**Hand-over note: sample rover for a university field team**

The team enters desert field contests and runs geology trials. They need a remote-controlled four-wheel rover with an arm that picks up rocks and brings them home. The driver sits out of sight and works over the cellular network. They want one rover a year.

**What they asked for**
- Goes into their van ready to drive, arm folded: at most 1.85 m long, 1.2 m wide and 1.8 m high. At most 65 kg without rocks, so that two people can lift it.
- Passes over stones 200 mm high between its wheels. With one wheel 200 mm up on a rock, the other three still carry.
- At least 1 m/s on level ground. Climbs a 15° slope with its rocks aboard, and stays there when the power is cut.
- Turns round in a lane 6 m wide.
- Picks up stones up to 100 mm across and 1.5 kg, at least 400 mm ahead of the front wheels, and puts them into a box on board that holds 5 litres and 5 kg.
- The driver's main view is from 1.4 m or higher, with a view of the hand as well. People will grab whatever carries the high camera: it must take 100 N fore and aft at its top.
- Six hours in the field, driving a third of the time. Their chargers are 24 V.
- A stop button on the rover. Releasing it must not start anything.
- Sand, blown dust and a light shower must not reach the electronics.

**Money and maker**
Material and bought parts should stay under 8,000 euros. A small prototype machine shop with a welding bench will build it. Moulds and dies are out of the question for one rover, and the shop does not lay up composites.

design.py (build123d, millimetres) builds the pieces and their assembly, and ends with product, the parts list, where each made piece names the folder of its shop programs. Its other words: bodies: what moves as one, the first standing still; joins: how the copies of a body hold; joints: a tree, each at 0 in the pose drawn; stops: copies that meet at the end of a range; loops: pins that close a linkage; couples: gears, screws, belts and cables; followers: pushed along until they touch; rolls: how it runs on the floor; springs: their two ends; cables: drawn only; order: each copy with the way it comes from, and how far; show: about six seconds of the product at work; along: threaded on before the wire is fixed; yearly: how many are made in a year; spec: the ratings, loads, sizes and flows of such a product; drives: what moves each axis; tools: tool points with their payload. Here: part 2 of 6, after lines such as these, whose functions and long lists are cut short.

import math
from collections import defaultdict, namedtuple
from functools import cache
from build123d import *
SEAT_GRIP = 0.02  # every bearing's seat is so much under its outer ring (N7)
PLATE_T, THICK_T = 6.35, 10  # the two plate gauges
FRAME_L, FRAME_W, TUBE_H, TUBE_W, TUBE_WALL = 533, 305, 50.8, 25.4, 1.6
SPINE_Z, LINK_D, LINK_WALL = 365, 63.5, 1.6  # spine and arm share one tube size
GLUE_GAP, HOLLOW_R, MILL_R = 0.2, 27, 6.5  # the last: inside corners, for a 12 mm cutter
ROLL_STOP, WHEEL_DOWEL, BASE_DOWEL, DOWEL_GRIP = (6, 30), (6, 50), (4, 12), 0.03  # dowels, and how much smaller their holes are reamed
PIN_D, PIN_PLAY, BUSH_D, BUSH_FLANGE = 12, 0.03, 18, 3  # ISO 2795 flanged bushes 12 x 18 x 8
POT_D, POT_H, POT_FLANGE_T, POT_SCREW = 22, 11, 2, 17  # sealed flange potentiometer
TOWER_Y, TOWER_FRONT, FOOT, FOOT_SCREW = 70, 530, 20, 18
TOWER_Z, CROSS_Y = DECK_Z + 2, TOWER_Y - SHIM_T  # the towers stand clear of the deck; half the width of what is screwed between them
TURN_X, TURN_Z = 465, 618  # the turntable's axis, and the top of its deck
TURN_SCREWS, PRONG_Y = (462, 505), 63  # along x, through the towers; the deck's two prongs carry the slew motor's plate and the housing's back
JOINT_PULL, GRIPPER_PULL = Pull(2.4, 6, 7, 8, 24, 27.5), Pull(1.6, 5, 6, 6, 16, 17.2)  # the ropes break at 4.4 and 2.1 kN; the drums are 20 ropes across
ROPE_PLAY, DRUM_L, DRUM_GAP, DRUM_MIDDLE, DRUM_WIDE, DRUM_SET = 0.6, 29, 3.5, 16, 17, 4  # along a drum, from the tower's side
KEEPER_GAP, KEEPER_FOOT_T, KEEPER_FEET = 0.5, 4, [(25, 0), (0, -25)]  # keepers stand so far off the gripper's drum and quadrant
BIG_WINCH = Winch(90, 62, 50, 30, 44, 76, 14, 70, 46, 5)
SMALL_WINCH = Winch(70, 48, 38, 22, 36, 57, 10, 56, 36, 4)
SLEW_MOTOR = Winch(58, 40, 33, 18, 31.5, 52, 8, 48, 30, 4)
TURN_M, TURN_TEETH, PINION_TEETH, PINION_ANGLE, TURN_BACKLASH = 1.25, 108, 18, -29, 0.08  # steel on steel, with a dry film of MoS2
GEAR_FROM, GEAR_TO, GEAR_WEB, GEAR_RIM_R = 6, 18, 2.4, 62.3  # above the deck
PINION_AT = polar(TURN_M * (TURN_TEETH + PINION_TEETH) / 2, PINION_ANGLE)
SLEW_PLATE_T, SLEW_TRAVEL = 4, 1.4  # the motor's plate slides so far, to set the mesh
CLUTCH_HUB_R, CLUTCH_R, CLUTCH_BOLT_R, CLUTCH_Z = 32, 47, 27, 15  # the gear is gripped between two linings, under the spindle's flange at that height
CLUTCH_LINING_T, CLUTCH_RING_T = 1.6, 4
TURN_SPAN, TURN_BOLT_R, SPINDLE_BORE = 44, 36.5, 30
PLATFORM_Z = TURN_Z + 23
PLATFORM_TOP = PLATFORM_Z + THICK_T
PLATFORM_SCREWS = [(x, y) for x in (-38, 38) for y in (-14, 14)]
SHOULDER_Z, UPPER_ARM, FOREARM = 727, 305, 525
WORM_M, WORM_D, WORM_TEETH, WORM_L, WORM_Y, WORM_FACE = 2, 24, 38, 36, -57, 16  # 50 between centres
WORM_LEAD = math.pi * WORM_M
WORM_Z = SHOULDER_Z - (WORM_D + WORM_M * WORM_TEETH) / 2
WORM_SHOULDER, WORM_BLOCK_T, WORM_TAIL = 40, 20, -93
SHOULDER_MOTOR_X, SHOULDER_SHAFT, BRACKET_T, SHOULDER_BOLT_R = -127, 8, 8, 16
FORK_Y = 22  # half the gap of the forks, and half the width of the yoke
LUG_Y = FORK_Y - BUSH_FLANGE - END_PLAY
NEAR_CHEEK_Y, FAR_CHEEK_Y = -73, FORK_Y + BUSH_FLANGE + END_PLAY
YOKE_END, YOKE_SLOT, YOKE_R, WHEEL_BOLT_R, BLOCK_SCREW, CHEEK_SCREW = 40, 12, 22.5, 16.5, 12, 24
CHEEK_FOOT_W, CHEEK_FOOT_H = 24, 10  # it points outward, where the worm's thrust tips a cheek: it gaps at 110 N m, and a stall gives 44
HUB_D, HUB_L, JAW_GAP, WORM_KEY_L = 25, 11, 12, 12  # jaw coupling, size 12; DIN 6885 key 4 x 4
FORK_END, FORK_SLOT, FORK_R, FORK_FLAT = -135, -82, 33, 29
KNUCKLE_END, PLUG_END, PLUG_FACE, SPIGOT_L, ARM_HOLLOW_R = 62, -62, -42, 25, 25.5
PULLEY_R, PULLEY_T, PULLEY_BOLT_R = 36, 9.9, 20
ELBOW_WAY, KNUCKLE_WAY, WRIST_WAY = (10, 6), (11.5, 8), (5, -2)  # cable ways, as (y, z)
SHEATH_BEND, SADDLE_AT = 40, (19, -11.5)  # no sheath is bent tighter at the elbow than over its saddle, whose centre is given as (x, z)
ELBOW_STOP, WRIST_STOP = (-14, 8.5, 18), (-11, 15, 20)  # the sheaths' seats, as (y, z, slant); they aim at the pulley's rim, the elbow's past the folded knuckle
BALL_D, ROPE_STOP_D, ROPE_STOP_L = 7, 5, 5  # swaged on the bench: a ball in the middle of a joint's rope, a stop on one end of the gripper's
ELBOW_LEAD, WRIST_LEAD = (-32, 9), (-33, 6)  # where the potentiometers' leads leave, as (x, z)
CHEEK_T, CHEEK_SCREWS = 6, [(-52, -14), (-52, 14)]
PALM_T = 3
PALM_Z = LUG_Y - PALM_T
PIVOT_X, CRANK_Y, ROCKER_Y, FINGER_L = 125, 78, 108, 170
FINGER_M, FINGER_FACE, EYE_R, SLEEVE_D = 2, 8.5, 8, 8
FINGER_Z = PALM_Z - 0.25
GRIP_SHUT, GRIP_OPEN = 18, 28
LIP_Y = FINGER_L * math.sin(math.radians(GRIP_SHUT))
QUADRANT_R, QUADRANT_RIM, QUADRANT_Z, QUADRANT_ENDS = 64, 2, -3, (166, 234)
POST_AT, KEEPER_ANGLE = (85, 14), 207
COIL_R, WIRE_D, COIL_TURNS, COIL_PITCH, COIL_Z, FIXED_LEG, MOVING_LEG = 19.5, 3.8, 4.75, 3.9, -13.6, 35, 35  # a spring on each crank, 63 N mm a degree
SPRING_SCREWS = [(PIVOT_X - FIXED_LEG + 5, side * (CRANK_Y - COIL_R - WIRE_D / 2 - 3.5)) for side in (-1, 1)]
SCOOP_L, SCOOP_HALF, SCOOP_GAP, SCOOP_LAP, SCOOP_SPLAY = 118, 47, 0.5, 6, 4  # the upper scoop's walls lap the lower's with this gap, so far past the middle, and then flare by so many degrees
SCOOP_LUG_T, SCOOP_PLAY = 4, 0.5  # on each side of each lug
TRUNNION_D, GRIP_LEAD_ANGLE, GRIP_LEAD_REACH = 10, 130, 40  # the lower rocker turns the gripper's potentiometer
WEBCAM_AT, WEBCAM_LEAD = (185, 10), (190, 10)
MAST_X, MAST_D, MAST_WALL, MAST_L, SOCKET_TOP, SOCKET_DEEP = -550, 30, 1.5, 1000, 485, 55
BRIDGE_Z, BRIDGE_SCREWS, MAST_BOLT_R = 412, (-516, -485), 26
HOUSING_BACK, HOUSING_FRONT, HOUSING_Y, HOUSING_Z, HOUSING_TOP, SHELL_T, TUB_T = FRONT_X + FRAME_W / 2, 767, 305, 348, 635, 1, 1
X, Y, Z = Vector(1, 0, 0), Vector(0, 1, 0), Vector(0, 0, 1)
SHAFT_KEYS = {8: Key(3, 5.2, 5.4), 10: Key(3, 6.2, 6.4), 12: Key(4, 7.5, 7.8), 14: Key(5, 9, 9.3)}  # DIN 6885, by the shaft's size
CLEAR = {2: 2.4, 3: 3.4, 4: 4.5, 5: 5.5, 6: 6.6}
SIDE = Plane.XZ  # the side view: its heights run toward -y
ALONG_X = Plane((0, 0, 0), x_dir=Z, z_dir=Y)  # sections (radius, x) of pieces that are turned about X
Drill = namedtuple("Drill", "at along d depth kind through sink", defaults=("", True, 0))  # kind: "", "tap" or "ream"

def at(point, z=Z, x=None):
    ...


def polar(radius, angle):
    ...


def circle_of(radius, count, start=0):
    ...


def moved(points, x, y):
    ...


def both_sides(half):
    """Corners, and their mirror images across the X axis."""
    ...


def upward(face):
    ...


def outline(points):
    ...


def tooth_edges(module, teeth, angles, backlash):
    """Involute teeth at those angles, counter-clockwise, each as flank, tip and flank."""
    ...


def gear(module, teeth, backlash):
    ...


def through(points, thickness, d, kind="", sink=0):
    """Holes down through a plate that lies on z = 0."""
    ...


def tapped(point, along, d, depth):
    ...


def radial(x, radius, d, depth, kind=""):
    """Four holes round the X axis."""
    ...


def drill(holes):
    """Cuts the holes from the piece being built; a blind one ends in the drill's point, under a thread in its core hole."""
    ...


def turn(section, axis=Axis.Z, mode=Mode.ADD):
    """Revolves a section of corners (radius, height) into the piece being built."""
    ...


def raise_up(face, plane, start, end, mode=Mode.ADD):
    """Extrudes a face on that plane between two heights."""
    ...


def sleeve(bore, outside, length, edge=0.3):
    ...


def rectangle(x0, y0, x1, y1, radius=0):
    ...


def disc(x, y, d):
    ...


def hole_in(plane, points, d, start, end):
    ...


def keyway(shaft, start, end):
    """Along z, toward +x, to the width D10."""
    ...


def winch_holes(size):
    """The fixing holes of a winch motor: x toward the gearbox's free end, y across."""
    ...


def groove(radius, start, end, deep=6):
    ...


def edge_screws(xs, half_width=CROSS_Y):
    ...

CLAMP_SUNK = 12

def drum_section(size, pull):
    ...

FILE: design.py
def drum_groove(pull):
    return pull.drum - pull.rope / 2, DRUM_MIDDLE - DRUM_WIDE / 2, DRUM_MIDDLE + DRUM_WIDE / 2


def rope_end(pull, hand):
    """y and z of the cross hole for the rope that winds counter-clockwise (1) or clockwise (-1)."""
    return -hand * 0.75 * pull.drum, DRUM_MIDDLE + hand * (DRUM_WIDE / 2 - 1.7)


def drum_holes(size, pull, hands):
    """A set screw over the key. Each rope's plain end, after two dead turns, is drawn through a cross hole and clamped from the drum's free face."""
    rim, mouth = pull.flange, SHAFT_KEYS[size.shaft].top + 11
    holes = [*[Drill((rim, 0, DRUM_SET), -X, CLEAR[4], rim - mouth, "", False)] * (rim > mouth + 1), Drill((mouth, 0, DRUM_SET), -X, 4, mouth - size.shaft / 2 + 0.5, "tap")]
    for hand in hands:
        y, z = rope_end(pull, hand)
        half, top = math.sqrt(pull.drum**2 - y**2), DRUM_L - CLAMP_SUNK * (hand < 0)
        holes += [Drill((-half, y, z), X, pull.rope + ROPE_PLAY, 2 * half), *[Drill((0, y, DRUM_L), -Z, CLEAR[4], CLAMP_SUNK, "", False)] * (hand < 0), tapped((0, y, top), -Z, 4, top - z)]
    return holes


JOINT_DRUM_HOLES, GRIPPER_DRUM_HOLES = drum_holes(BIG_WINCH, JOINT_PULL, (1, -1)), drum_holes(SMALL_WINCH, GRIPPER_PULL, (1,))


def drum(size, pull, holes):
    with BuildPart() as barrel:
        turn(drum_section(size, pull))
        turn(groove(*drum_groove(pull)), mode=Mode.SUBTRACT)
        keyway(size.shaft, 0, DRUM_L)
        drill(holes)
    return barrel.part


def make_joint_drum():
    return drum(BIG_WINCH, JOINT_PULL, JOINT_DRUM_HOLES)


def make_gripper_drum():
    return drum(SMALL_WINCH, GRIPPER_PULL, GRIPPER_DRUM_HOLES)


def make_drum_keeper():  # so close round the gripper's drum that slack turns can neither cross nor pass a flange; the tower is at z = 0
    bore, end = GRIPPER_PULL.flange + KEEPER_GAP, DRUM_GAP + DRUM_L
    with BuildPart() as keeper:
        turn([(bore, DRUM_GAP - 0.5), (bore + 2.3, DRUM_GAP - 0.5), (bore + 2.3, end), (bore, end)])
        for x, y in KEEPER_FEET:
            foot = Plane((0, 0, 0), x_dir=(x, y, 0), z_dir=Z)
            raise_up(rectangle(bore, -5, math.hypot(x, y) + 5, 5, 1), foot, 0, KEEPER_FOOT_T)
            raise_up(rectangle(bore, -5, bore + 4, 5, 1), foot, 0, 2 * KEEPER_FOOT_T)
        raise_up(wedge(2 * bore, 45, 76), Plane.XY, 0, end - 4, Mode.SUBTRACT)  # the rope's way out
        hole_in(Plane.XY, KEEPER_FEET, CLEAR[3], 0, KEEPER_FOOT_T)
    return keeper.part


SLEW_SCREWS = moved([(across, -along) for along, across in winch_holes(SLEW_MOTOR)], *PINION_AT)  # the motor lies along y
SLEW_PLATE_FROM, SLEW_PLATE_TO, SLEW_PLATE_SCREWS = 43, 91, [(x, y) for x in (58, 83) for y in (-PRONG_Y, PRONG_Y)]
PRONG_FROM, PRONG_TO, PRONG_IN = 47, HOUSING_BACK - TURN_X, 2 * PRONG_Y - CROSS_Y
TURN_BOLTS = circle_of(TURN_BOLT_R, 4)
TURNTABLE_DECK_HOLES = [
    *edge_screws([x - TURN_X for x in TURN_SCREWS]), *[tapped((PRONG_TO, y, THICK_T / 2), -X, 4, 12) for y in (-PRONG_Y, PRONG_Y)],
    *through(TURN_BOLTS, THICK_T, 4, "tap"), *through(SLEW_PLATE_SCREWS, THICK_T, 5, "tap"),
]


def make_turntable_deck():
    with BuildPart() as deck:
        with BuildSketch():
            add(outline(both_sides([(PRONG_FROM, PRONG_IN, 3), (PRONG_TO, PRONG_IN), (PRONG_TO, CROSS_Y), (-12, CROSS_Y), (-44, 25, 20)])))
            Circle(31.1, mode=Mode.SUBTRACT)
        extrude(amount=THICK_T)
        drill(TURNTABLE_DECK_HOLES)
    return deck.part


GUARD_FEET, GUARD_FOOT_Z = [polar(79, angle) for angle in (-9, 35)], 8.8
SLEW_PLATE_HOLES = [*through(SLEW_SCREWS, SLEW_PLATE_T, CLEAR[4], sink=9.1), *through(GUARD_FEET, SLEW_PLATE_T, 4, "tap")]


def make_slew_plate():  # its four screws stand outside the gear's cover; it draws out forward with motor and pinion, and the spindle stays in
    with BuildPart() as plate:
        with BuildSketch():
            add(rectangle(SLEW_PLATE_FROM, -TOWER_Y, SLEW_PLATE_TO, TOWER_Y, 4))
            add(disc(*PINION_AT, SLEW_MOTOR.shaft + 6.2), mode=Mode.SUBTRACT)
            with Locations(*SLEW_PLATE_SCREWS):
                SlotCenterToCenter(SLEW_TRAVEL, CLEAR[5], mode=Mode.SUBTRACT)
        extrude(amount=SLEW_PLATE_T)
        drill(SLEW_PLATE_HOLES)
    return plate.part


TURN_SEAT_R = (52 - SEAT_GRIP) / 2
TURNTABLE_HOUSING = [
    (26.4, -TURN_SPAN), (30.5, -TURN_SPAN), (31, 0.5 - TURN_SPAN), (31, -15), (42, -15), (42, -THICK_T), (31, -THICK_T), (31, -0.5), (30.5, 0),
    (26.4, 0), (TURN_SEAT_R, -0.4), (TURN_SEAT_R, -7), (24.5, -7), (24.5, 7 - TURN_SPAN), (TURN_SEAT_R, 7 - TURN_SPAN), (TURN_SEAT_R, 0.4 - TURN_SPAN),
]  # two 6808 bearings
READER_POSTS, READER_DROP, READER_T = [polar(TURN_BOLT_R, angle) for angle in (70, 110)], 35, 6
TURNTABLE_HOUSING_HOLES = [*[Drill((x, y, -15), Z, CLEAR[4], 5) for x, y in TURN_BOLTS], *[Drill((x, y, -15), Z, 3, 5, "tap") for x, y in READER_POSTS]]


def make_turntable_housing():
    with BuildPart() as housing:
        turn(TURNTABLE_HOUSING)
        drill(TURNTABLE_HOUSING_HOLES)
    return housing.part


SPINDLE_SPACER = sleeve(40.1, 43.5, TURN_SPAN - 14)


def make_spindle_spacer():
    with BuildPart() as spacer:
        turn(SPINDLE_SPACER)
    return spacer.part


SPINDLE_R, SPINDLE_NECK, SPINDLE_END, SPINDLE_TOP = 19.99, -TURN_SPAN - 6, -TURN_SPAN - 11, PLATFORM_Z - TURN_Z  # the neck carries the encoder's ring
SPINDLE_LEAD = 1.2  # this chamfer leads into the bearings, and clears the encoder's reader
WEB_TOP = CLUTCH_Z - CLUTCH_LINING_T
LININGS_Z = (WEB_TOP, WEB_TOP - GEAR_WEB - CLUTCH_LINING_T)
CLUTCH_HUB_Z, CLUTCH_RING_Z, CLUTCH_BOLTS = LININGS_Z[1] + 0.6, LININGS_Z[1] - CLUTCH_RING_T, circle_of(CLUTCH_BOLT_R, 6)
SPINDLE = [
    (SPINDLE_BORE / 2 + 1, SPINDLE_END), (17, SPINDLE_END), (17, SPINDLE_NECK), (SPINDLE_R - SPINDLE_LEAD, SPINDLE_NECK), (SPINDLE_R, SPINDLE_NECK + SPINDLE_LEAD), (SPINDLE_R, 0), (21.5, 0), (21.5, CLUTCH_HUB_Z),
    (CLUTCH_HUB_R - 0.3, CLUTCH_HUB_Z), (CLUTCH_HUB_R - 0.02, CLUTCH_HUB_Z + 0.3), (CLUTCH_HUB_R - 0.02, CLUTCH_Z), (CLUTCH_R, CLUTCH_Z), (CLUTCH_R, SPINDLE_TOP),
    (19, SPINDLE_TOP), (19, SPINDLE_TOP + 4.5), (18.5, SPINDLE_TOP + 5), (SPINDLE_BORE / 2 + 1.5, SPINDLE_TOP + 5), (SPINDLE_BORE / 2, SPINDLE_TOP + 3.5), (SPINDLE_BORE / 2, SPINDLE_END + 1),
]
SPINDLE_GROOVE = (18.75, -TURN_SPAN - 1.85, -TURN_SPAN)  # DIN 471, 40 x 1.75
SPINDLE_HOLES = [Drill((x, y, SPINDLE_TOP), -Z, d, SPINDLE_TOP - z, "tap") for points, d, z in ((PLATFORM_SCREWS, 5, CLUTCH_Z), (CLUTCH_BOLTS, 4, CLUTCH_HUB_Z)) for x, y in points]


def make_spindle():
    with BuildPart() as spindle:
        turn(SPINDLE)
        turn(groove(*SPINDLE_GROOVE), mode=Mode.SUBTRACT)
        drill(SPINDLE_HOLES)
    return spindle.part


GEAR_TIP_R, PINION_TIP_R = TURN_M * (TURN_TEETH / 2 + 1), TURN_M * (PINION_TEETH / 2 + 1)
SLEW_GEAR = [(CLUTCH_HUB_R, WEB_TOP - GEAR_WEB), (GEAR_RIM_R, WEB_TOP - GEAR_WEB, 1), (GEAR_RIM_R, GEAR_FROM), (GEAR_TIP_R, GEAR_FROM), (GEAR_TIP_R, GEAR_TO), (GEAR_RIM_R, GEAR_TO), (GEAR_RIM_R, WEB_TOP, 1), (CLUTCH_HUB_R, WEB_TOP)]
SLEW_GEAR_HOLES = [Drill((x, y, WEB_TOP), -Z, 12, GEAR_WEB) for x, y in circle_of(54.5, 16)]


def make_slew_gear():  # hardened and tempered to 30 HRC as bought; when the clutch slips, its flanks bear 660 MPa and its roots 95
    with BuildPart() as wheel:
        turn(SLEW_GEAR)
        raise_up(gear(TURN_M, TURN_TEETH, TURN_BACKLASH), Plane.XY, GEAR_FROM, GEAR_TO, Mode.INTERSECT)
        drill(SLEW_GEAR_HOLES)
    return wheel.part


def make_clutch_lining():
    return ring(2 * CLUTCH_HUB_R + 0.2, 2 * CLUTCH_R, 0, CLUTCH_LINING_T)


CLUTCH_RING, CLUTCH_RING_HOLES = sleeve(43.2, 2 * CLUTCH_R, CLUTCH_RING_T), through(CLUTCH_BOLTS, CLUTCH_RING_T, 4.2)


def make_clutch_ring():
    with BuildPart() as presser:
        turn(CLUTCH_RING)
        drill(CLUTCH_RING_HOLES)
    return presser.part


FELT_R, FELT_T, FELT_SQUEEZE = 52, 3, 0.2


def make_felt_ring():  # wipes the bore of the gear's cover
    return ring(2 * CLUTCH_R + 0.1, 2 * (FELT_R + FELT_SQUEEZE), 0, FELT_T)


CASE_R, CASE_Z, CASE_T, CASE_EAR_T = GEAR_TIP_R + 1.75, GEAR_TO + 1.2, 1.8, 5  # the first two: inside
CASE_EARS = [(side * (CASE_R + 7), 10) for side in (-1, 1)]  # y, z


def gear_case(end):
    """The front (1) or rear (-1) half of the slew gear's case, still solid."""
    raise_up(wedge(CASE_R + CASE_T, -90 * end, 180 - 90 * end), Plane.XY, 0, CASE_Z + CASE_T)
    for y, z in CASE_EARS:
        raise_up(rectangle(y - 7, z - 5, y + 7, z + 5, 3), Plane.YZ, 0, end * CASE_EAR_T)
    hole_in(Plane.YZ, CASE_EARS, CLEAR[3], 0, end * CASE_EAR_T)
    hole_in(Plane.XY, [(0, 0)], 2 * FELT_R, CASE_Z, CASE_Z + CASE_T)


def make_gear_cover():  # its floor closes the case behind the deck
    with BuildPart() as cover:
        gear_case(-1)
        hole_in(Plane.XY, [(0, 0)], 2 * CASE_R, CASE_T, CASE_Z)
        hole_in(Plane.XY, [(0, 0)], 80, 0, CASE_T)
    return cover.part


def make_pinion_guard():  # the case's front half; it stands on the deck and the motor's plate
    with BuildPart() as guard:
        gear_case(1)
        raise_up(disc(*PINION_AT, 2 * (PINION_TIP_R + 2 + CASE_T)), Plane.XY, 0, CASE_Z + CASE_T)
        for x, y in GUARD_FEET:
            raise_up(rectangle(CLUTCH_R + 10, -6, math.hypot(x, y) + 6, 6, 6), Plane((0, 0, 0), x_dir=(x, y, 0), z_dir=Z), 0, GUARD_FOOT_Z)
        hole_in(Plane.XY, [(0, 0)], 2 * CASE_R, 0, CASE_Z)
        hole_in(Plane.XY, [PINION_AT], 2 * (PINION_TIP_R + 2), 0, CASE_Z)
        raise_up(rectangle(SLEW_PLATE_FROM - SLEW_TRAVEL / 2, -TOWER_Y, PRONG_TO, TOWER_Y), Plane.XY, 0, SLEW_PLATE_T, Mode.SUBTRACT)
        hole_in(Plane.XY, GUARD_FEET, 4 + SLEW_TRAVEL, 0, GUARD_FOOT_Z)
    return guard.part


# ---- Shoulder
BLOCK_SCREW_IN, BRACKET_SCREW = 6, 17  # the worm's thrust tips a block outward, so its screws stand near its inner face
WORM_BLOCK_X = WORM_SHOULDER + BLOCK_SCREW_IN
BLOCK_DOWEL_IN, BRACKET_DOWEL, CHEEK_DOWEL = 15, 8, 12
CHEEK_LINES, BRACKET_X = (NEAR_CHEEK_Y - THICK_T / 2, FAR_CHEEK_Y + THICK_T / 2), SHOULDER_MOTOR_X + BRACKET_T / 2


def base_points(cheek, block, bracket):
    """Two points under each cheek, under each worm block, and under the motor's bracket."""
    return [(x, y) for x in (-cheek, cheek) for y in CHEEK_LINES], [(x, WORM_Y + y) for x in (-block, block) for y in (-BLOCK_SCREW, BLOCK_SCREW)], [(BRACKET_X, WORM_Y + y) for y in (-bracket, bracket)]


BASE_SCREWS = dict(zip((6, 5, 4), base_points(CHEEK_SCREW, WORM_BLOCK_X, BRACKET_SCREW)))  # by their threads
BASE_DOWELS = [point for points in base_points(CHEEK_DOWEL, WORM_SHOULDER + BLOCK_DOWEL_IN, BRACKET_DOWEL) for point in points]
COUNTERBORES = {4: (8, 4.4), 5: (10, 5.4), 6: (11, 6.4)}  # DIN 974, across and deep
GUARD_FOOT_T, COVER_FEET, FILLER_FEET = 3, [(-85, -80), (48, -81.5)], [(-14, -34), (14, -34)]
PLATFORM_HOLES = [
    Drill((x, y, 0), Z, d, THICK_T, kind)
    for points, d, kind in (*[(points, CLEAR[d], "") for d, points in BASE_SCREWS.items()], (PLATFORM_SCREWS, CLEAR[5], ""), (BASE_DOWELS, BASE_DOWEL[0] - DOWEL_GRIP, "ream"), ([*COVER_FEET, *FILLER_FEET], 3, "tap"))
    for x, y in points
]


def make_platform():
    with BuildPart() as platform:
        with BuildSketch():
            add(outline([(-135, -87, 6), (-46, -87, 6), (-36, -98, 4), (36, -98, 4), (46, -87, 6), (66, -87, 10), (105, -30, 20), (105, 10, 20), (38, 50, 12), (-42, 50, 12), (-70, -15, 20), (-135, -28, 6)]))
            Circle(19.1, mode=Mode.SUBTRACT)
            add(outline([(56, -32, 6), (95, -32, 6), (95, 4, 6), (56, 27, 6)]), mode=Mode.SUBTRACT)
        extrude(amount=THICK_T)
        drill(PLATFORM_HOLES)
        for d, (across, deep) in COUNTERBORES.items():
            hole_in(Plane.XY, BASE_SCREWS[d], across, 0, deep)
    return platform.part


def dowel_holes(x, height, z):
    """Two, in the foot of a piece that stands on the platform."""
    return [Drill((side * x, -height, z), Y, BASE_DOWEL[0], BASE_DOWEL[1] / 2 + 1, "ream", False) for side in (-1, 1)]


def round_top(radius, height, slope=0):
    """A lug round the origin, whose flanks spread at that slope down to its foot."""
    top, foot = radius * math.tan(math.radians(45 - slope / 2)), radius / math.cos(math.radians(slope)) + height * math.tan(math.radians(slope))
    return outline([(-foot, -height), (foot, -height), (top, radius, radius), (-top, radius, radius)])


CHEEK_H, WORM_H = SHOULDER_Z - PLATFORM_TOP, WORM_Z - PLATFORM_TOP
SHOULDER_CHEEK_HOLES = [
    *through([(0, 0)], THICK_T, BUSH_D, "ream"), *through([(0, -POT_SCREW), (0, POT_SCREW)], THICK_T, 3, "tap"),
    *[tapped((x, -CHEEK_H, THICK_T / 2), Y, 6, 14) for x in (-CHEEK_SCREW, CHEEK_SCREW)], *dowel_holes(CHEEK_DOWEL, CHEEK_H, THICK_T / 2),
]


def make_shoulder_cheek():
    with BuildPart() as cheek:
        raise_up(round_top(22, CHEEK_H, 8), Plane.XY, 0, CHEEK_FOOT_W)
        raise_up(rectangle(-40, CHEEK_FOOT_H - CHEEK_H, 40, 40), Plane.XY, THICK_T, CHEEK_FOOT_W, Mode.SUBTRACT)
        drill(SHOULDER_CHEEK_HOLES)
    return cheek.part


WORM_BLOCK_HOLES = [*[tapped((x, -WORM_H, WORM_BLOCK_T - BLOCK_SCREW_IN), Y, 5, 13) for x in (-BLOCK_SCREW, BLOCK_SCREW)], *dowel_holes(BLOCK_SCREW, WORM_H, WORM_BLOCK_T - BLOCK_DOWEL_IN)]
WORM_SEAT, WORM_OPENING = 28 - SEAT_GRIP, 24  # 7001 angular-contact bearing, with its broad face against the block's lip


def make_worm_block():
    with BuildPart() as block:
        raise_up(round_top(19, WORM_H), Plane.XY, 0, WORM_BLOCK_T)
        turn([(0, 0), (WORM_OPENING / 2, 0), (WORM_OPENING / 2, WORM_BLOCK_T - 8), (WORM_SEAT / 2, WORM_BLOCK_T - 8), (WORM_SEAT / 2, WORM_BLOCK_T - 0.4), (14.4, WORM_BLOCK_T), (0, WORM_BLOCK_T)], mode=Mode.SUBTRACT)
        drill(WORM_BLOCK_HOLES)
    return block.part


SHOULDER_BOLTS, MOTOR_REGISTER = circle_of(SHOULDER_BOLT_R, 4, 45), 25.04
MOTOR_BRACKET_HOLES = [*through(SHOULDER_BOLTS, BRACKET_T, CLEAR[4]), *[tapped((x, -WORM_H, BRACKET_T / 2), Y, 4, 12) for x in (-BRACKET_SCREW, BRACKET_SCREW)], *dowel_holes(BRACKET_DOWEL, WORM_H, BRACKET_T / 2)]


def make_motor_bracket():
    with BuildPart() as bracket:
        with BuildSketch():
            add(round_top(24, WORM_H))
            Circle(MOTOR_REGISTER / 2, mode=Mode.SUBTRACT)
        extrude(amount=BRACKET_T)
        drill(MOTOR_BRACKET_HOLES)
    return bracket.part


WORM_ROOT, WORM_TIP, WORM_BACKLASH, WORM_END = WORM_D / 2 - 1.25 * WORM_M, WORM_D / 2 + WORM_M, 0.15, WORM_SHOULDER + 10
WORM_SEAT_R, WORM_SHIM = 6.005, 0.3  # k6; the shim is picked to take out the end float
WORM_KEY = SHAFT_KEYS[12]
WORM_KEY_FLOOR = WORM_KEY.top - WORM_KEY.wide


def worm_key_outline():
    return rectangle(WORM_TAIL + 1, -WORM_KEY.wide / 2, WORM_TAIL + 1 + WORM_KEY_L, WORM_KEY.wide / 2, WORM_KEY.wide / 2)


def worm_section(seat):
    front = WORM_SHOULDER - WORM_SHIM
    return [
        (0, WORM_TAIL), (5.5, WORM_TAIL), (5.99, WORM_TAIL + 0.5), (5.99, -WORM_END), (seat, 1 - WORM_END), (seat, -WORM_SHOULDER), (8, -WORM_SHOULDER), (8, -WORM_L / 2, 1), (WORM_ROOT, -WORM_L / 2), (WORM_TIP, 2.5 - WORM_L / 2),
        (WORM_TIP, WORM_L / 2 - 2.5), (WORM_ROOT, WORM_L / 2), (8, WORM_L / 2, 1), (8, front), (seat, front), (seat, WORM_END - 0.5), (5.5, WORM_END), (0, WORM_END),
    ]


def worm_gap(radius):
    """The width of the worm's groove at that radius."""
    return WORM_LEAD / 2 + WORM_BACKLASH + 2 * (radius - WORM_D / 2) * math.tan(math.radians(20))


def make_worm():  # its thread is hardened and polished, and runs in lithium grease with MoS2
    over = WORM_TIP + 0.5
    section = ALONG_X * outline([(WORM_ROOT, -worm_gap(WORM_ROOT) / 2), (over, -worm_gap(over) / 2), (over, worm_gap(over) / 2), (WORM_ROOT, worm_gap(WORM_ROOT) / 2)])
    helix = Plane((0, 0, 0), x_dir=Z, z_dir=X) * Edge.make_helix(WORM_LEAD, WORM_LEAD, WORM_D / 2)
    one_turn = Solid.sweep(section, Wire([helix]), is_frenet=True)
    with BuildPart() as worm:
        turn(worm_section(WORM_SEAT_R), Axis.X)
        for k in range(-4, 4):
            add(Pos(k * WORM_LEAD, 0, 0) * one_turn, mode=Mode.SUBTRACT, clean=False)
        raise_up(worm_key_outline(), Plane.XY, WORM_KEY_FLOOR, WORM_KEY.top, Mode.SUBTRACT)
    return worm.part


WHEEL_BOLTS, WHEEL_DOWELS = circle_of(WHEEL_BOLT_R, 4, 45), circle_of(WHEEL_BOLT_R, 2, 90)  # the dowels carry the torque
WHEEL_SPACER_L = -WORM_Y - WORM_FACE / 2 - FORK_Y
WHEEL_SPACER = sleeve(PIN_D, 43, WHEEL_SPACER_L, 0.5)
WHEEL_SPACER_HOLES = [*through(WHEEL_BOLTS, WHEEL_SPACER_L, CLEAR[5]), *through(WHEEL_DOWELS, WHEEL_SPACER_L, WHEEL_DOWEL[0] - DOWEL_GRIP, "ream")]


def make_wheel_spacer():
    with BuildPart() as spacer:
        turn(WHEEL_SPACER)
        drill(WHEEL_SPACER_HOLES)
    return spacer.part


SLEEVE_L, SLEEVE_CABLE, CLAMP_AT, CLAMP_Y = 196, 160, (27, 20), 5


def make_motor_sleeve():  # its x points down
    with BuildPart() as cover:
        turn([(21.3, 0), (23.2, 0), (23.2, SLEEVE_L, 3), (0, SLEEVE_L), (0, SLEEVE_L - 2), (21.3, SLEEVE_L - 2)])
        turn([(21.5, 6), (21.5, 34), (21, 32), (21, 8)])  # a slit collar that a screw draws onto the gearbox
        raise_up(rectangle(22, CLAMP_AT[1] - 6, CLAMP_AT[0] + 4, CLAMP_AT[1] + 6, 2), SIDE, -CLAMP_Y, CLAMP_Y)
        raise_up(disc(*CLAMP_AT, CLEAR[3]), SIDE, -CLAMP_Y, CLAMP_Y, Mode.SUBTRACT)
        raise_up(rectangle(-1, -2, 1, 48, 0.9), Plane.YZ, 15, 35, Mode.SUBTRACT)
        raise_up(rectangle(-3.5, SLEEVE_CABLE - 14, 3.5, SLEEVE_CABLE + 14, 3.5), Plane.YZ, 15, 30, Mode.SUBTRACT)
    return cover.part


# The guards of the worm drive: their origin lies on the shoulder's axis
GUARD_R, GUARD_T, GUARD_GAP, GUARD_FAR = 44.5, 2, 22.5, 39.5


def make_worm_cover():  # lifts off upward
    near, down = -NEAR_CHEEK_Y - 0.5, WORM_Z - SHOULDER_Z
    across = Plane.YZ.shift_origin((0, WORM_Y, down))
    start, end = SHOULDER_MOTOR_X + BRACKET_T + 2.5, -WORM_SHOULDER - WORM_BLOCK_T - 0.5
    with BuildPart() as cover:
        raise_up(round_top(GUARD_R, CHEEK_H), SIDE, GUARD_FAR, near)
        raise_up(round_top(GUARD_R - GUARD_T, CHEEK_H), SIDE, GUARD_FAR + GUARD_T, near - GUARD_T, Mode.SUBTRACT)
        raise_up(round_top(GUARD_GAP, CHEEK_H), SIDE, GUARD_FAR, GUARD_FAR + GUARD_T, Mode.SUBTRACT)
        raise_up(round_top(GUARD_GAP - 1.5, CHEEK_H), SIDE, near - GUARD_T, near, Mode.SUBTRACT)
        for side in (-1, 1):  # it straddles the worm's blocks
            raise_up(round_top(19.6, WORM_H), across, side * (WORM_SHOULDER - 0.8), side * WORM_END, Mode.SUBTRACT)
        raise_up(round_top(HUB_D / 2 + 1.5 + GUARD_T, WORM_H), across, start, end)  # a tunnel over the coupling
        raise_up(round_top(HUB_D / 2 + 1.5, WORM_H), across, start, end, Mode.SUBTRACT)
        raise_up(rectangle(start, -86, WORM_SHOULDER + 14, 1 - near), Plane.XY, -CHEEK_H, GUARD_FOOT_T - CHEEK_H)
        for x0, y0, x1 in ((-33.5, -87, 33.5), (end, -76.6, 0.8 - WORM_SHOULDER), (WORM_SHOULDER - 0.8, -76.6, -end)):  # the foot clears the cheek and the blocks
            raise_up(rectangle(x0, y0, x1, 1 - near), Plane.XY, -CHEEK_H, GUARD_FOOT_T - CHEEK_H, Mode.SUBTRACT)
        hole_in(Plane.XY, COVER_FEET, CLEAR[3], -CHEEK_H, GUARD_FOOT_T - CHEEK_H)
    return cover.part


def make_cover_filler():  # closes the cover's slot under the wheel spacer
    half = GUARD_GAP - 0.5
    with BuildPart() as filler:
        raise_up(rectangle(-half, -CHEEK_H, half, -12), SIDE, GUARD_FAR, GUARD_FAR + GUARD_T)
        raise_up(disc(0, 0, 2 * GUARD_GAP), SIDE, GUARD_FAR, GUARD_FAR + GUARD_T, Mode.SUBTRACT)
        raise_up(rectangle(-half, -GUARD_FAR - GUARD_T, half, 10 - GUARD_FAR), Plane.XY, -CHEEK_H, GUARD_FOOT_T - CHEEK_H)
        hole_in(Plane.XY, FILLER_FEET, CLEAR[3], -CHEEK_H, GUARD_FOOT_T - CHEEK_H)
    return filler.part


# ---- Links
TUBE_SCREW, SOCKET_R = SPIGOT_L / 2, 30.35  # the arm's tubes are skimmed to this radius at both ends
ARM_SPIGOT_R = SOCKET_R - 0.05


def spigot(start, way):
    """The corners of a spigot that enters a link's tube, from its shoulder round to its hollow."""
    end = start + way * SPIGOT_L
    return [(ARM_SPIGOT_R, start), (ARM_SPIGOT_R, end - way), (ARM_SPIGOT_R - 1, end), (ARM_HOLLOW_R, end)]


def spigot_holes(start, way):
    return radial(start + way * TUBE_SCREW, ARM_SPIGOT_R, 4, ARM_SPIGOT_R - ARM_HOLLOW_R + 0.5, "tap")


def tube_section(length):
    end = [(LINK_D / 2 - LINK_WALL, SPIGOT_L + 2), (SOCKET_R, SPIGOT_L + 1), (SOCKET_R, 0.4), (SOCKET_R + 0.4, 0), (LINK_D / 2, 0)]
    return [*end, *[(r, length - x) for r, x in end[::-1]]]


def tube_holes(length):
    return [hole for x in (TUBE_SCREW, length - TUBE_SCREW) for hole in radial(x, LINK_D / 2, CLEAR[4], LINK_WALL + 0.5)]


UPPER_TUBE_L, FOREARM_TUBE_L = UPPER_ARM + FORK_END - YOKE_END, FOREARM + PLUG_END - KNUCKLE_END
UPPER_ARM_TUBE_HOLES, FOREARM_TUBE_HOLES = tube_holes(UPPER_TUBE_L), tube_holes(FOREARM_TUBE_L)


def arm_tube(length, holes):
    with BuildPart() as tube:
        turn(tube_section(length), Axis.X)
        drill(holes)
    return tube.part


def make_upper_arm_tube():
    return arm_tube(UPPER_TUBE_L, UPPER_ARM_TUBE_HOLES)


def make_forearm_tube():
    return arm_tube(FOREARM_TUBE_L, FOREARM_TUBE_HOLES)


def nose(radius, way, slope):
    """The corners round the end of a lug that points along way, clockwise; its flanks rise at that slope."""
    half = radius * math.tan(math.radians(45 - slope / 2))
    back = radius - (36 - half) / math.tan(math.radians(slope))
    return [(way * back, way * 36), (way * radius, way * half, radius), (way * radius, -way * half, radius), (way * back, -way * 36)]

def round_off(corners):
    way = math.copysign(1, corners[0][1])
    raise_up(outline([*corners, (way * 45, -way * 36), (way * 45, way * 36)]), SIDE, -40, 40, Mode.SUBTRACT)


def slot(end, root, half):
    """The corners of a slot from a lug's end to its root, with the slot on their left."""
    side = math.copysign(half, end - root)
    return [(end, side), (root, side, MILL_R), (root, -side, MILL_R), (end, -side)]


SHOULDER_YOKE = [(YOKE_SLOT, -YOKE_R), (LINK_D / 2, -YOKE_R), (LINK_D / 2, YOKE_END), *spigot(YOKE_END, 1), (ARM_HOLLOW_R, YOKE_END + 2), (YOKE_SLOT, YOKE_END + 2)]
YOKE_SET_Y = (YOKE_SLOT + FORK_Y) / 2
SHOULDER_YOKE_HOLES = [
    Drill((0, -FORK_Y, 0), Y, PIN_D, 2 * FORK_Y, "ream"), *[Drill((x, -FORK_Y, z), Y, 5, FORK_Y - YOKE_SLOT, "tap") for x, z in WHEEL_BOLTS],
    *[Drill((x, -FORK_Y, z), Y, WHEEL_DOWEL[0], FORK_Y - YOKE_SLOT, "ream") for x, z in WHEEL_DOWELS],
    *[Drill((-YOKE_R, y, 0), X, 4, YOKE_R - 4, "tap") for y in (-YOKE_SET_Y, YOKE_SET_Y)], *spigot_holes(YOKE_END, 1),
]


YOKE_ROOT = YOKE_END - 8
YOKE_GAP, YOKE_TIP = slot(-YOKE_R - 8, YOKE_ROOT, YOKE_SLOT + 0.5), nose(YOKE_R, -1, 20)


def make_shoulder_yoke():
    with BuildPart() as yoke:
        turn(SHOULDER_YOKE, Axis.X)
        raise_up(outline(YOKE_GAP), Plane.XY, -40, 40, Mode.SUBTRACT)
        for side in (-1, 1):
            raise_up(rectangle(-30, -40, YOKE_ROOT, 40), SIDE, side * FORK_Y, side * 40, Mode.SUBTRACT)
        round_off(YOKE_TIP)
        drill(SHOULDER_YOKE_HOLES)
    return yoke.part


FORK_NOSE, FORK_WALL, FERRULE_DEEP = 25, FORK_SLOT - 8, 4
ELBOW_FORK = [(0, FORK_NOSE), (FORK_R, FORK_NOSE), (FORK_R, FORK_END + 1), (FORK_R - 1, FORK_END), *spigot(FORK_END, -1), (ARM_HOLLOW_R, FORK_WALL), (0, FORK_WALL)]


def stop_line(x, stop, side):
    """Where a pull cable enters the wall at x, and its direction."""
    y, z, slant = stop
    return Vector(x, y, side * z), X.rotate(Axis.Y, -side * slant)


def sheath_stops(x, wall, stop):
    """A seat for each sheath's ferrule, and the pull cable's hole behind it."""
    lines = [stop_line(x, stop, side) for side in (-1, 1)]
    return [hole for point, along in lines for hole in (Drill(point - along * 2, along, JOINT_PULL.ferrule, 2 + FERRULE_DEEP, "", False), Drill(point - along, along, JOINT_PULL.rope + ROPE_PLAY, wall / along.X + 2))]


ELBOW_FORK_HOLES = [
    Drill((0, -FORK_FLAT, 0), Y, BUSH_D, 2 * FORK_FLAT, "ream"), *[Drill((x, FORK_FLAT, 0), -Y, 3, FORK_FLAT - FORK_Y, "tap") for x in (-POT_SCREW, POT_SCREW)],
    Drill((ELBOW_LEAD[0], FORK_R, ELBOW_LEAD[1]), -Y, 6, FORK_R - FORK_Y), Drill((FORK_WALL, *ELBOW_WAY), X, 22, 15), *sheath_stops(FORK_WALL, 9, ELBOW_STOP), *spigot_holes(FORK_END, -1),
]


FORK_GAP, FORK_TIP, FORK_STEP = slot(FORK_NOSE + 8, FORK_SLOT, FORK_Y), nose(FORK_NOSE, 1, 35), -28


def make_elbow_fork():
    with BuildPart() as fork:
        turn(ELBOW_FORK, Axis.X)
        raise_up(outline(FORK_GAP), Plane.XY, -40, 40, Mode.SUBTRACT)
        for side in (-1, 1):
            raise_up(rectangle(FORK_STEP, -40, 40, 40), SIDE, side * FORK_FLAT, side * 40, Mode.SUBTRACT)
        round_off(FORK_TIP)
        drill(ELBOW_FORK_HOLES)
    return fork.part


KNUCKLE_NOSE, KNUCKLE_ROOT, WEB_Y, SADDLE_D = 26, KNUCKLE_END - 4, PULLEY_T - LUG_Y, 26
ELBOW_KNUCKLE = [(0, -KNUCKLE_NOSE), (LINK_D / 2, -KNUCKLE_NOSE), (LINK_D / 2, KNUCKLE_END), *spigot(KNUCKLE_END, 1), (ARM_HOLLOW_R, KNUCKLE_END + 4), (0, KNUCKLE_END + 4)]
KNUCKLE_TIP = nose(KNUCKLE_NOSE, -1, 11)
PULLEY_BOLTS = circle_of(PULLEY_BOLT_R, 3)
ELBOW_KNUCKLE_HOLES = [Drill((0, LUG_Y, 0), -Y, PIN_D, LUG_Y - WEB_Y, "ream"), *[Drill((x, 0, z), -Y, CLEAR[4], -WEB_Y) for x, z in PULLEY_BOLTS], Drill((KNUCKLE_END + 4, *KNUCKLE_WAY), -X, 22, 8), *spigot_holes(KNUCKLE_END, 1)]


def make_elbow_knuckle():
    with BuildPart() as knuckle:
        turn(ELBOW_KNUCKLE, Axis.X)
        raise_up(rectangle(-40, -40, KNUCKLE_ROOT, 40), SIDE, -WEB_Y, 40, Mode.SUBTRACT)
        raise_up(rectangle(-40, -40, KNUCKLE_ROOT, 40), SIDE, 0, -40, Mode.SUBTRACT)
        raise_up(disc(0, 0, SADDLE_D), SIDE, 0, -LUG_Y)  # the boss carries the saddle
        round_off(KNUCKLE_TIP)
        drill(ELBOW_KNUCKLE_HOLES)
    return knuckle.part


def make_elbow_saddle():  # the sheaths lie down on it when the elbow folds; the knuckle's web is at z = 0
    wide = LUG_Y - 0.5
    with BuildPart() as saddle:
        with BuildSketch(Plane.XY.offset(-wide)):
            add(disc(*SADDLE_AT, 2 * SHEATH_BEND - JOINT_PULL.sheath))
            add(outline([(-24, -24, 20), (36, -24, 8), (36, 30), (-24, 30)]), mode=Mode.INTERSECT)
            Circle(SADDLE_D / 2 + 0.15, mode=Mode.SUBTRACT)
        extrude(amount=wide)
        hole_in(Plane.XY, PULLEY_BOLTS, 8.6, -3, 0)  # over the pulley's screws
    return saddle.part


PULLEY = sleeve(PIN_D, 2 * PULLEY_R + 4, PULLEY_T, 0.5)
PULLEY_GROOVE = (PULLEY_R - JOINT_PULL.rope / 2, PULLEY_T / 2 - 1.4, PULLEY_T / 2 + 1.4)
PULLEY_SET_ANGLE, BALL_ANGLE = 60, 40
PULLEY_SET, BALL_WAY = Vector(polar(1, PULLEY_SET_ANGLE)), Vector(polar(1, BALL_ANGLE))
PULLEY_HOLES = [
    *through(PULLEY_BOLTS, PULLEY_T, 4, "tap"), Drill(BALL_WAY * (PULLEY_R + 2) + Z * PULLEY_T / 2, -BALL_WAY, BALL_D + 0.1, 4, "", False),  # the last takes the rope's ball
    Drill(PULLEY_SET * (PULLEY_R + 2) + Z * PULLEY_T / 2, -PULLEY_SET, 4.5, PULLEY_R - 16, "", False), Drill(PULLEY_SET * 18 + Z * PULLEY_T / 2, -PULLEY_SET, 4, 14, "tap"),
]


def make_pulley():
    with BuildPart() as pulley:
        turn(PULLEY)
        turn(groove(*PULLEY_GROOVE), mode=Mode.SUBTRACT)
        drill(PULLEY_HOLES)
    return pulley.part


PLUG_WALL, PLUG_STEP = PLUG_END - 2, PLUG_END + 2
WRIST_PLUG = [(0, PLUG_FACE), (LINK_D / 2 - 1, PLUG_FACE), (LINK_D / 2, PLUG_FACE - 1), (LINK_D / 2, PLUG_END), *spigot(PLUG_END, -1), (ARM_HOLLOW_R, PLUG_WALL), (0, PLUG_WALL)]
WRIST_PLUG_HOLES = [
    *[tapped((x, side * FORK_Y, z), Y * -side, 5, 7.5) for x, z in CHEEK_SCREWS for side in (-1, 1)],
    Drill((PLUG_WALL, *WRIST_WAY), X, 18, PLUG_FACE - PLUG_WALL), *sheath_stops(PLUG_WALL, PLUG_FACE - PLUG_WALL, WRIST_STOP), *spigot_holes(PLUG_END, -1),
]


def make_wrist_plug():
    with BuildPart() as plug:
        turn(WRIST_PLUG, Axis.X)
        for side in (-1, 1):
            raise_up(rectangle(PLUG_STEP, -40, 0, 40), SIDE, side * FORK_Y, side * 40, Mode.SUBTRACT)
        drill(WRIST_PLUG_HOLES)
    return plug.part


WRIST_CHEEK_HOLES = [*through([(0, 0)], CHEEK_T, BUSH_D, "ream"), *through([*CHEEK_SCREWS, WRIST_LEAD], CHEEK_T, CLEAR[5]), *through([(-POT_SCREW, 0), (POT_SCREW, 0)], CHEEK_T, 3, "tap")]


def make_wrist_cheek():  # its lobe guards the cables' slack loop
    with BuildPart() as cheek:
        raise_up(outline([(PLUG_END + 2.5, 24, 3), (PLUG_END + 2.5, -30, 20), (-78, -66, 25), (-22, -128, 25), (42, -76, 40), (60, -5, 40), (58, 38, 15), (-24, 44, 10), (-40, 24, 6)]), Plane.XY, 0, CHEEK_T)
        drill(WRIST_CHEEK_HOLES)
    return cheek.part


# ---- Gripper
WRIST_SADDLE = sleeve(PIN_D + 0.1, SADDLE_D, 2 * PALM_Z - PULLEY_T)


def make_wrist_saddle():
    with BuildPart() as saddle:
        turn(WRIST_SADDLE)
    return saddle.part


PIVOTS = [(PIVOT_X, side * y) for side in (1, -1) for y in (CRANK_Y, ROCKER_Y)]
POST_D, EYE_SPAN = 16, 9  # the last: degrees of the quadrant that the rope's eye takes
TO_POST = Vector(POST_AT) - Vector(PIVOT_X, CRANK_Y)
STOP_ANGLE = math.degrees(math.atan2(TO_POST.Y, TO_POST.X) - math.asin(POST_D / 2 / TO_POST.length)) % 360 - GRIP_OPEN
SWITCH_PLACE = Pos(PIVOT_X, CRANK_Y) * Rot(0, 0, STOP_ANGLE + GRIP_OPEN) * Pos(55.5, 5.8)  # the stop arm presses its plunger in by 0.65 at full opening
SWITCH_SCREWS = [tuple((SWITCH_PLACE * Pos(x, 2)).position)[:2] for x in (-4.75, 4.75)]
WEBCAM_SCREWS = moved([(-8, -15), (-8, 15)], *WEBCAM_AT)
SLEEVED_PIVOTS, SENSOR_PIVOT = PIVOTS[:3], PIVOTS[3]
KEEPER_AT, GRIP_LEAD_AT = moved([polar(QUADRANT_R + QUADRANT_RIM + KEEPER_GAP + 2, KEEPER_ANGLE)], *PIVOTS[0])[0], moved([polar(GRIP_LEAD_REACH, GRIP_LEAD_ANGLE)], *SENSOR_PIVOT)[0]
PALM_PLATE_HOLES = [*through([(0, 0)], PALM_T, PIN_D, "ream"), *through([SENSOR_PIVOT], PALM_T, TRUNNION_D, "ream")]
RIGHT_PALM_PLATE_HOLES = [*PALM_PLATE_HOLES, *through(WEBCAM_SCREWS, PALM_T, 3, "tap"), *through([WEBCAM_LEAD], PALM_T, 8), *through([KEEPER_AT], PALM_T, 4, "tap")]
LEFT_PALM_PLATE_HOLES = [
    *PALM_PLATE_HOLES, *through(SWITCH_SCREWS, PALM_T, 2, "tap"),
    *through(moved(circle_of(POT_SCREW, 2, GRIP_LEAD_ANGLE - 90), *SENSOR_PIVOT), PALM_T, 3, "tap"), *through([GRIP_LEAD_AT], PALM_T, 6),
]


def palm_plate(screws, holes):
    with BuildPart() as plate:
        with BuildSketch():
            add(outline([(-26, -26, 26), (20, -26, 20), (46, -18, 8), (108, -125, 7), (138, -121, 12), (154, -55, 20), (214, -8, 12), (214, 28, 12), (152, 58, 20), (138, 120, 10), (96, 120, 10), (42, 66, 20), (22, 26, 15), (-26, 26, 26)]))
            for window in ([(52, -2), (80, -44), (108, -44), (108, -2)], [(120, -48), (165, -18), (165, 30), (120, 36)], [(62, 60), (86, 60), (98, 104), (62, 72)]):
                add(outline([(x, y, 6) for x, y in window]), mode=Mode.SUBTRACT)
            with Locations(*SLEEVED_PIVOTS):
                Circle(5.2 / 2, mode=Mode.SUBTRACT)
            with Locations(*screws):
                Circle(CLEAR[4] / 2, mode=Mode.SUBTRACT)
        extrude(amount=PALM_T)
        drill(holes)
    return plate.part


def make_right_palm_plate():
    return palm_plate(PULLEY_BOLTS, RIGHT_PALM_PLATE_HOLES)


def make_left_palm_plate():
    return palm_plate([POST_AT, *SPRING_SCREWS], LEFT_PALM_PLATE_HOLES)


FINGER_TEETH = round(2 * CRANK_Y / FINGER_M)
GEAR_Z = FINGER_Z - FINGER_FACE


def finger_link(depth, full_from):
    """Two eyes and a bar with two slots, which has its full width from full_from on."""
    for x in (0, FINGER_L):
        raise_up(disc(x, 0, 2 * EYE_R), Plane.XY, -FINGER_Z, FINGER_Z)
    raise_up(rectangle(0, -depth / 2, FINGER_L, depth / 2), Plane.XY, GEAR_Z, FINGER_Z)
    raise_up(rectangle(full_from, -depth / 2, FINGER_L, depth / 2), Plane.XY, -FINGER_Z, FINGER_Z)
    for x in (40, 100):
        raise_up(rectangle(x, -8, x + 52, 8, 8), SIDE, -depth, depth, Mode.SUBTRACT)


def finger_bores(xs=(0, FINGER_L)):
    for x in xs:
        raise_up(disc(x, 0, SLEEVE_D + 0.3), Plane.XY, -20, 20, Mode.SUBTRACT)


def sector(side, steps):
    """The toothed sector of a crank, with its two windows; side -1 points down."""
    angles = [side * 90 + k * 360 / FINGER_TEETH for k in steps]
    edges = tooth_edges(FINGER_M, FINGER_TEETH, angles, 0.25)
    raise_up(upward(Face(Wire([*edges, Edge.make_line(edges[-1] @ 1, (0, 0)), Edge.make_line((0, 0), edges[0] @ 0)]))), Plane.XY, GEAR_Z, FINGER_Z)
    middle = (angles[0] + angles[-1]) / 2
    for way in (-1, 1):
        raise_up(outline([(*polar(40, middle + way * 5), 3), (*polar(70, middle + way * 3), 3), (*polar(70, middle + way * 26), 3), (*polar(40, middle + way * 22), 3)]), Plane.XY, 0, 20, Mode.SUBTRACT)


ROPE_EYE = Rot(0, 0, QUADRANT_ENDS[0]) * at((QUADRANT_R, 0, QUADRANT_Z), -Y)


def wedge(radius, start, end):
    arc = Edge.make_three_point_arc(polar(radius, start), polar(radius, (start + end) / 2), polar(radius, end))
    return upward(Face(Wire([Edge.make_line((0, 0), arc @ 0), arc, Edge.make_line(arc @ 1, (0, 0))])))


PEG_D, BAR_FROM = 8, COIL_R + WIRE_D + 1
PEG_X, PEG_Y = -COIL_R - WIRE_D / 2 - PEG_D / 2, MOVING_LEG - 4


def spring_seat(side):
    """A hub, the spring's hollow arbor, and the peg for its moving leg; side -1 points down."""
    arbor = 0.9 * (COIL_R - WIRE_D / 2)
    raise_up(disc(0, 0, 2 * COIL_R + 3), Plane.XY, GEAR_Z, FINGER_Z)
    raise_up(outline([(0, 0), (PEG_X - 6, 0, 5), (PEG_X - 6, side * (PEG_Y + 5), 5), (0, side * (PEG_Y + 5)), (48, 0)]), Plane.XY, GEAR_Z, FINGER_Z)
    raise_up(disc(0, 0, 2 * arbor), Plane.XY, -FINGER_Z, GEAR_Z)
    turn([(EYE_R, -FINGER_Z), (arbor - 3, -FINGER_Z), (arbor - 3, GEAR_Z), (EYE_R, GEAR_Z)], mode=Mode.SUBTRACT)
    raise_up(disc(PEG_X, side * PEG_Y, PEG_D), Plane.XY, 1, GEAR_Z)


def make_upper_crank():
    (start, end), low, rope, rim = QUADRANT_ENDS, QUADRANT_Z - 4, GRIPPER_PULL.rope, QUADRANT_R + QUADRANT_RIM
    with BuildPart() as crank:
        raise_up(wedge(rim, start, end), Plane.XY, low, FINGER_Z)  # the opening cable pulls on it
        raise_up(wedge(rim, STOP_ANGLE - 26, STOP_ANGLE), Plane.XY, 1 - FINGER_Z, low)
        hole_in(Plane.XY, [(0, 0)], 2 * rim - 22, -FINGER_Z, GEAR_Z)  # room for the spring and its legs
        turn([(QUADRANT_R - rope / 2, QUADRANT_Z - 0.9), (rim + 1, QUADRANT_Z - 1.8), (rim + 1, QUADRANT_Z + 1.8), (QUADRANT_R - rope / 2, QUADRANT_Z + 0.9)], mode=Mode.SUBTRACT)
        raise_up(wedge(QUADRANT_R + 5, start, start + EYE_SPAN) - disc(0, 0, 2 * rim - 12), Plane.XY, low, QUADRANT_Z + 4)
        add(ROPE_EYE * Solid.make_cylinder(rope / 2 + 0.5, 13, Plane.XY.offset(-13)), mode=Mode.SUBTRACT)
        raise_up(rectangle(rim - 14, -12, TO_POST.length + 5, 0, 3), Plane.XY.rotated((0, 0, STOP_ANGLE)), 1 - FINGER_Z, low + 0.5)  # meets the post before the switch bottoms
        finger_link(14, BAR_FROM)
        sector(-1, range(-8, 7))
        spring_seat(-1)
        finger_bores()
    return crank.part


def make_lower_crank():
    with BuildPart() as crank:
        finger_link(14, BAR_FROM)
        sector(1, [k + 0.5 for k in range(-7, 8)])
        spring_seat(1)
        finger_bores()
    return crank.part


def make_rocker():
    with BuildPart() as rocker:
        finger_link(10, 0)
        finger_bores()
    return rocker.part


def make_sensor_rocker():  # its trunnions run in the palm plates, and the left one grips the potentiometer's shaft
    with BuildPart() as rocker:
        finger_link(10, 0)
        turn(moved(sleeve(0, TRUNNION_D - 0.25, 2 * LUG_Y, 0.5), 0, -LUG_Y))
        hole_in(Plane.XY, [(0, 0)], 6, -LUG_Y, 9 - LUG_Y)
        finger_bores([FINGER_L])
    return rocker.part


SCOOP_WALL, SCOOP_BACK, SCOOP_TOP, SAW_H, LIP_TEETH, SIDE_TEETH = 2.4, 10, ROCKER_Y - CRANK_Y + 9, 5, 12, 13
SCOOP_LIP = CRANK_Y - LIP_Y  # from the crank's pin to the plane in which the scoops meet
SCOOP_RIM, SCOOP_LUG_Z = SAW_H / 2 - SCOOP_LIP, FINGER_Z + SCOOP_PLAY


def saw(side, start, end, teeth, phase=0):
    """A strip of teeth on a scoop's rim; phase 1 starts it on a tip."""
    edge = [(start + k * (end - start) / teeth / 2, side * (SCOOP_RIM - SAW_H * ((k + phase) % 2))) for k in range(2 * teeth + 1)]
    return outline([*edge, (end, side * (SCOOP_RIM + 1)), (start, side * (SCOOP_RIM + 1))])


def scoop(side, half, back):
    """The bowl of the upper (1) or lower (-1) scoop, with its lugs; its origin is the crank's pin. The two front lips mesh without a gap, and are the gripper's stop."""
    flip, front = lambda points: outline([(p[0], side * p[1], *p[2:]) for p in points]), SCOOP_L - SCOOP_WALL
    raise_up(flip([(back, SCOOP_RIM), (back, SCOOP_TOP, 4), (24, SCOOP_TOP, 8), (SCOOP_L, SCOOP_RIM + 2), (SCOOP_L, SCOOP_RIM)]), Plane.XY, -half, half)
    room = [(back + SCOOP_WALL, SCOOP_RIM), (back + SCOOP_WALL, SCOOP_TOP - SCOOP_WALL), (23, SCOOP_TOP - SCOOP_WALL), (front, SCOOP_RIM + 0.6), (front, SCOOP_RIM)]
    raise_up(flip(room), Plane.XY, SCOOP_WALL - half, half - SCOOP_WALL, Mode.SUBTRACT)
    raise_up(saw(side, -SCOOP_HALF, SCOOP_HALF, LIP_TEETH, side > 0), Plane((0, 0, 0), x_dir=Z, z_dir=-X), -SCOOP_L, -front)
    lug = flip([(back + 1, -15), (-EYE_R, -EYE_R, 6), (-EYE_R, SCOOP_TOP - 1, 7), (back + 4, SCOOP_TOP - 1), (back + 1, SCOOP_TOP - 3)])
    for way in (-1, 1):
        raise_up(lug, Plane.XY, way * SCOOP_LUG_Z, way * (SCOOP_LUG_Z + SCOOP_LUG_T))
    hole_in(Plane.XY, [(0, 0), (0, side * (ROCKER_Y - CRANK_Y))], SLEEVE_D + 0.2, -half, half)


def make_upper_scoop():  # its side and back walls close over the lower scoop's
    inside, lap, tip = SCOOP_HALF + SCOOP_GAP, -SCOOP_LIP - SCOOP_LAP, (22, -99, 3)
    half, flare = inside + SCOOP_WALL, (lap - tip[1]) * math.tan(math.radians(SCOOP_SPLAY))
    with BuildPart() as shell:
        for way in (-1, 1):
            wall = [(SCOOP_RIM, inside), (lap, inside), (tip[1], inside + flare)]
            raise_up(outline([(y, way * z) for y, z in (*wall, *moved(wall[::-1], 0, SCOOP_WALL))]), Plane.YZ, 0, SCOOP_L)
        raise_up(outline([(SCOOP_BACK, SCOOP_RIM), (SCOOP_L, SCOOP_RIM), (SCOOP_L, lap), tip, (SCOOP_BACK, lap)]), Plane.XY, -2 * half, 2 * half, Mode.INTERSECT)
        raise_up(rectangle(SCOOP_BACK, lap, SCOOP_BACK + SCOOP_WALL, SCOOP_RIM), Plane.XY, -half, half)
        scoop(1, half, SCOOP_BACK)
    return shell.part


def make_lower_scoop():
    back = SCOOP_BACK + SCOOP_WALL + SCOOP_GAP
    with BuildPart() as shell:
        scoop(-1, SCOOP_HALF, back)
        raise_up(rectangle(back, -SCOOP_RIM, back + SCOOP_WALL, SAW_H - SCOOP_RIM), Plane.XY, -SCOOP_HALF, SCOOP_HALF)
        for way in (-1, 1):
            raise_up(saw(-1, back + SCOOP_WALL, SCOOP_L - SCOOP_WALL, SIDE_TEETH), Plane.XY, way * (SCOOP_HALF - SCOOP_WALL), way * SCOOP_HALF)
    return shell.part


PIVOT_SLEEVE = sleeve(5.2, SLEEVE_D, 2 * PALM_Z, 0.2)
SCOOP_SLEEVE_Z = SCOOP_LUG_Z + SCOOP_LUG_T + SCOOP_PLAY
SCOOP_SLEEVE = sleeve(5.2, SLEEVE_D, 2 * SCOOP_SLEEVE_Z, 0.2)


def make_pivot_sleeve():
    with BuildPart() as pivot:
        turn(PIVOT_SLEEVE)
    return pivot.part


def make_scoop_sleeve():  # runs right through a scoop's lugs, so that the bolt and its washers clamp no nylon
    with BuildPart() as pivot:
        turn(SCOOP_SLEEVE)
    return pivot.part


POST_L, POST_ROPE_Z, POST_SEAT, POST_SET = PALM_Z + 3, PALM_Z + QUADRANT_Z, 7, 3.5  # the ferrule's seat is so deep; its set screw stands so far from the post's axis
ROPE_ANGLE = math.degrees(math.atan2(-TO_POST.Y, -TO_POST.X) + math.asin(QUADRANT_R / TO_POST.length))  # from the post to the quadrant's rim
SHEATH_POST = sleeve(0, POST_D, POST_L)
SHEATH_POST_HOLES = [
    tapped((0, 0, 0), Z, 4, 6), Drill((-POST_D / 2, 0, POST_ROPE_Z), X, GRIPPER_PULL.rope + ROPE_PLAY, POST_D), Drill((-POST_D / 2, 0, POST_ROPE_Z), X, GRIPPER_PULL.ferrule, POST_SEAT, "", False),
    Drill((-POST_SET, -POST_D / 2, POST_ROPE_Z), Y, 3, POST_D / 2, "tap"),
]


def make_sheath_post():  # the rope leaves along x
    with BuildPart() as post:
        turn(SHEATH_POST)
        drill(SHEATH_POST_HOLES)
    return post.part


COIL_TOP = COIL_Z + COIL_TURNS * COIL_PITCH


def closing_spring(side):
    """Wound right or left; its moving leg points to the palm's middle, which lies down (-1) or up (1)."""
    half = WIRE_D / 2 + 0.1
    with BuildPart() as spring:
        turn([(COIL_R - half, COIL_Z - half), (COIL_R + half, COIL_Z - half), (COIL_R + half, COIL_TOP + half), (COIL_R - half, COIL_TOP + half)])
        raise_up(disc(side * COIL_R, COIL_Z, WIRE_D), Plane.YZ, -FIXED_LEG, 0)
        raise_up(disc(-COIL_R, COIL_TOP, WIRE_D), SIDE, -side * MOVING_LEG, 0)
    return spring.part


def make_gripper_spring():
    return closing_spring(1)


def make_upper_spring():
    return closing_spring(-1)


# ---- Mast and battery: the bridge's origin lies on the mast
MAST_BOLTS = circle_of(MAST_BOLT_R, 3, 60)
MAST_BRIDGE_HOLES = [*edge_screws([x - MAST_X for x in BRIDGE_SCREWS], FRAME_W / 2), *through(MAST_BOLTS, THICK_T, 5, "tap")]


def make_mast_bridge():
    half, back, front = FRAME_W / 2, BRIDGE_SCREWS[0] - MAST_X - 8, BRIDGE_SCREWS[1] - MAST_X + 8
    with BuildPart() as bridge:
        with BuildSketch():
            add(outline([(back, -half), (front, -half), (front, half), (back, half), (back, 70, 30), (-34, 26, 20), (-34, -26, 20), (back, -70, 30)]))
            Circle(9, mode=Mode.SUBTRACT)
            for y0, y1 in ((-60, -6), (6, 60)):
                add(rectangle(back + 10, y0, front - 10, y1, 6), mode=Mode.SUBTRACT)
        extrude(amount=THICK_T)
        drill(MAST_BRIDGE_HOLES)
    return bridge.part


SOCKET_H = SOCKET_TOP - BRIDGE_Z
MAST_SOCKET = [(10, 0), (33, 0), (33, 5), (20, 5), (20, SOCKET_H - 2), (18, SOCKET_H), (MAST_D / 2 + 0.6, SOCKET_H), (MAST_D / 2 + 0.1, SOCKET_H - 0.5), (MAST_D / 2 + 0.1, SOCKET_H - SOCKET_DEEP), (10, SOCKET_H - SOCKET_DEEP)]
MAST_SET_Z = (SOCKET_H - 45, SOCKET_H - 12)
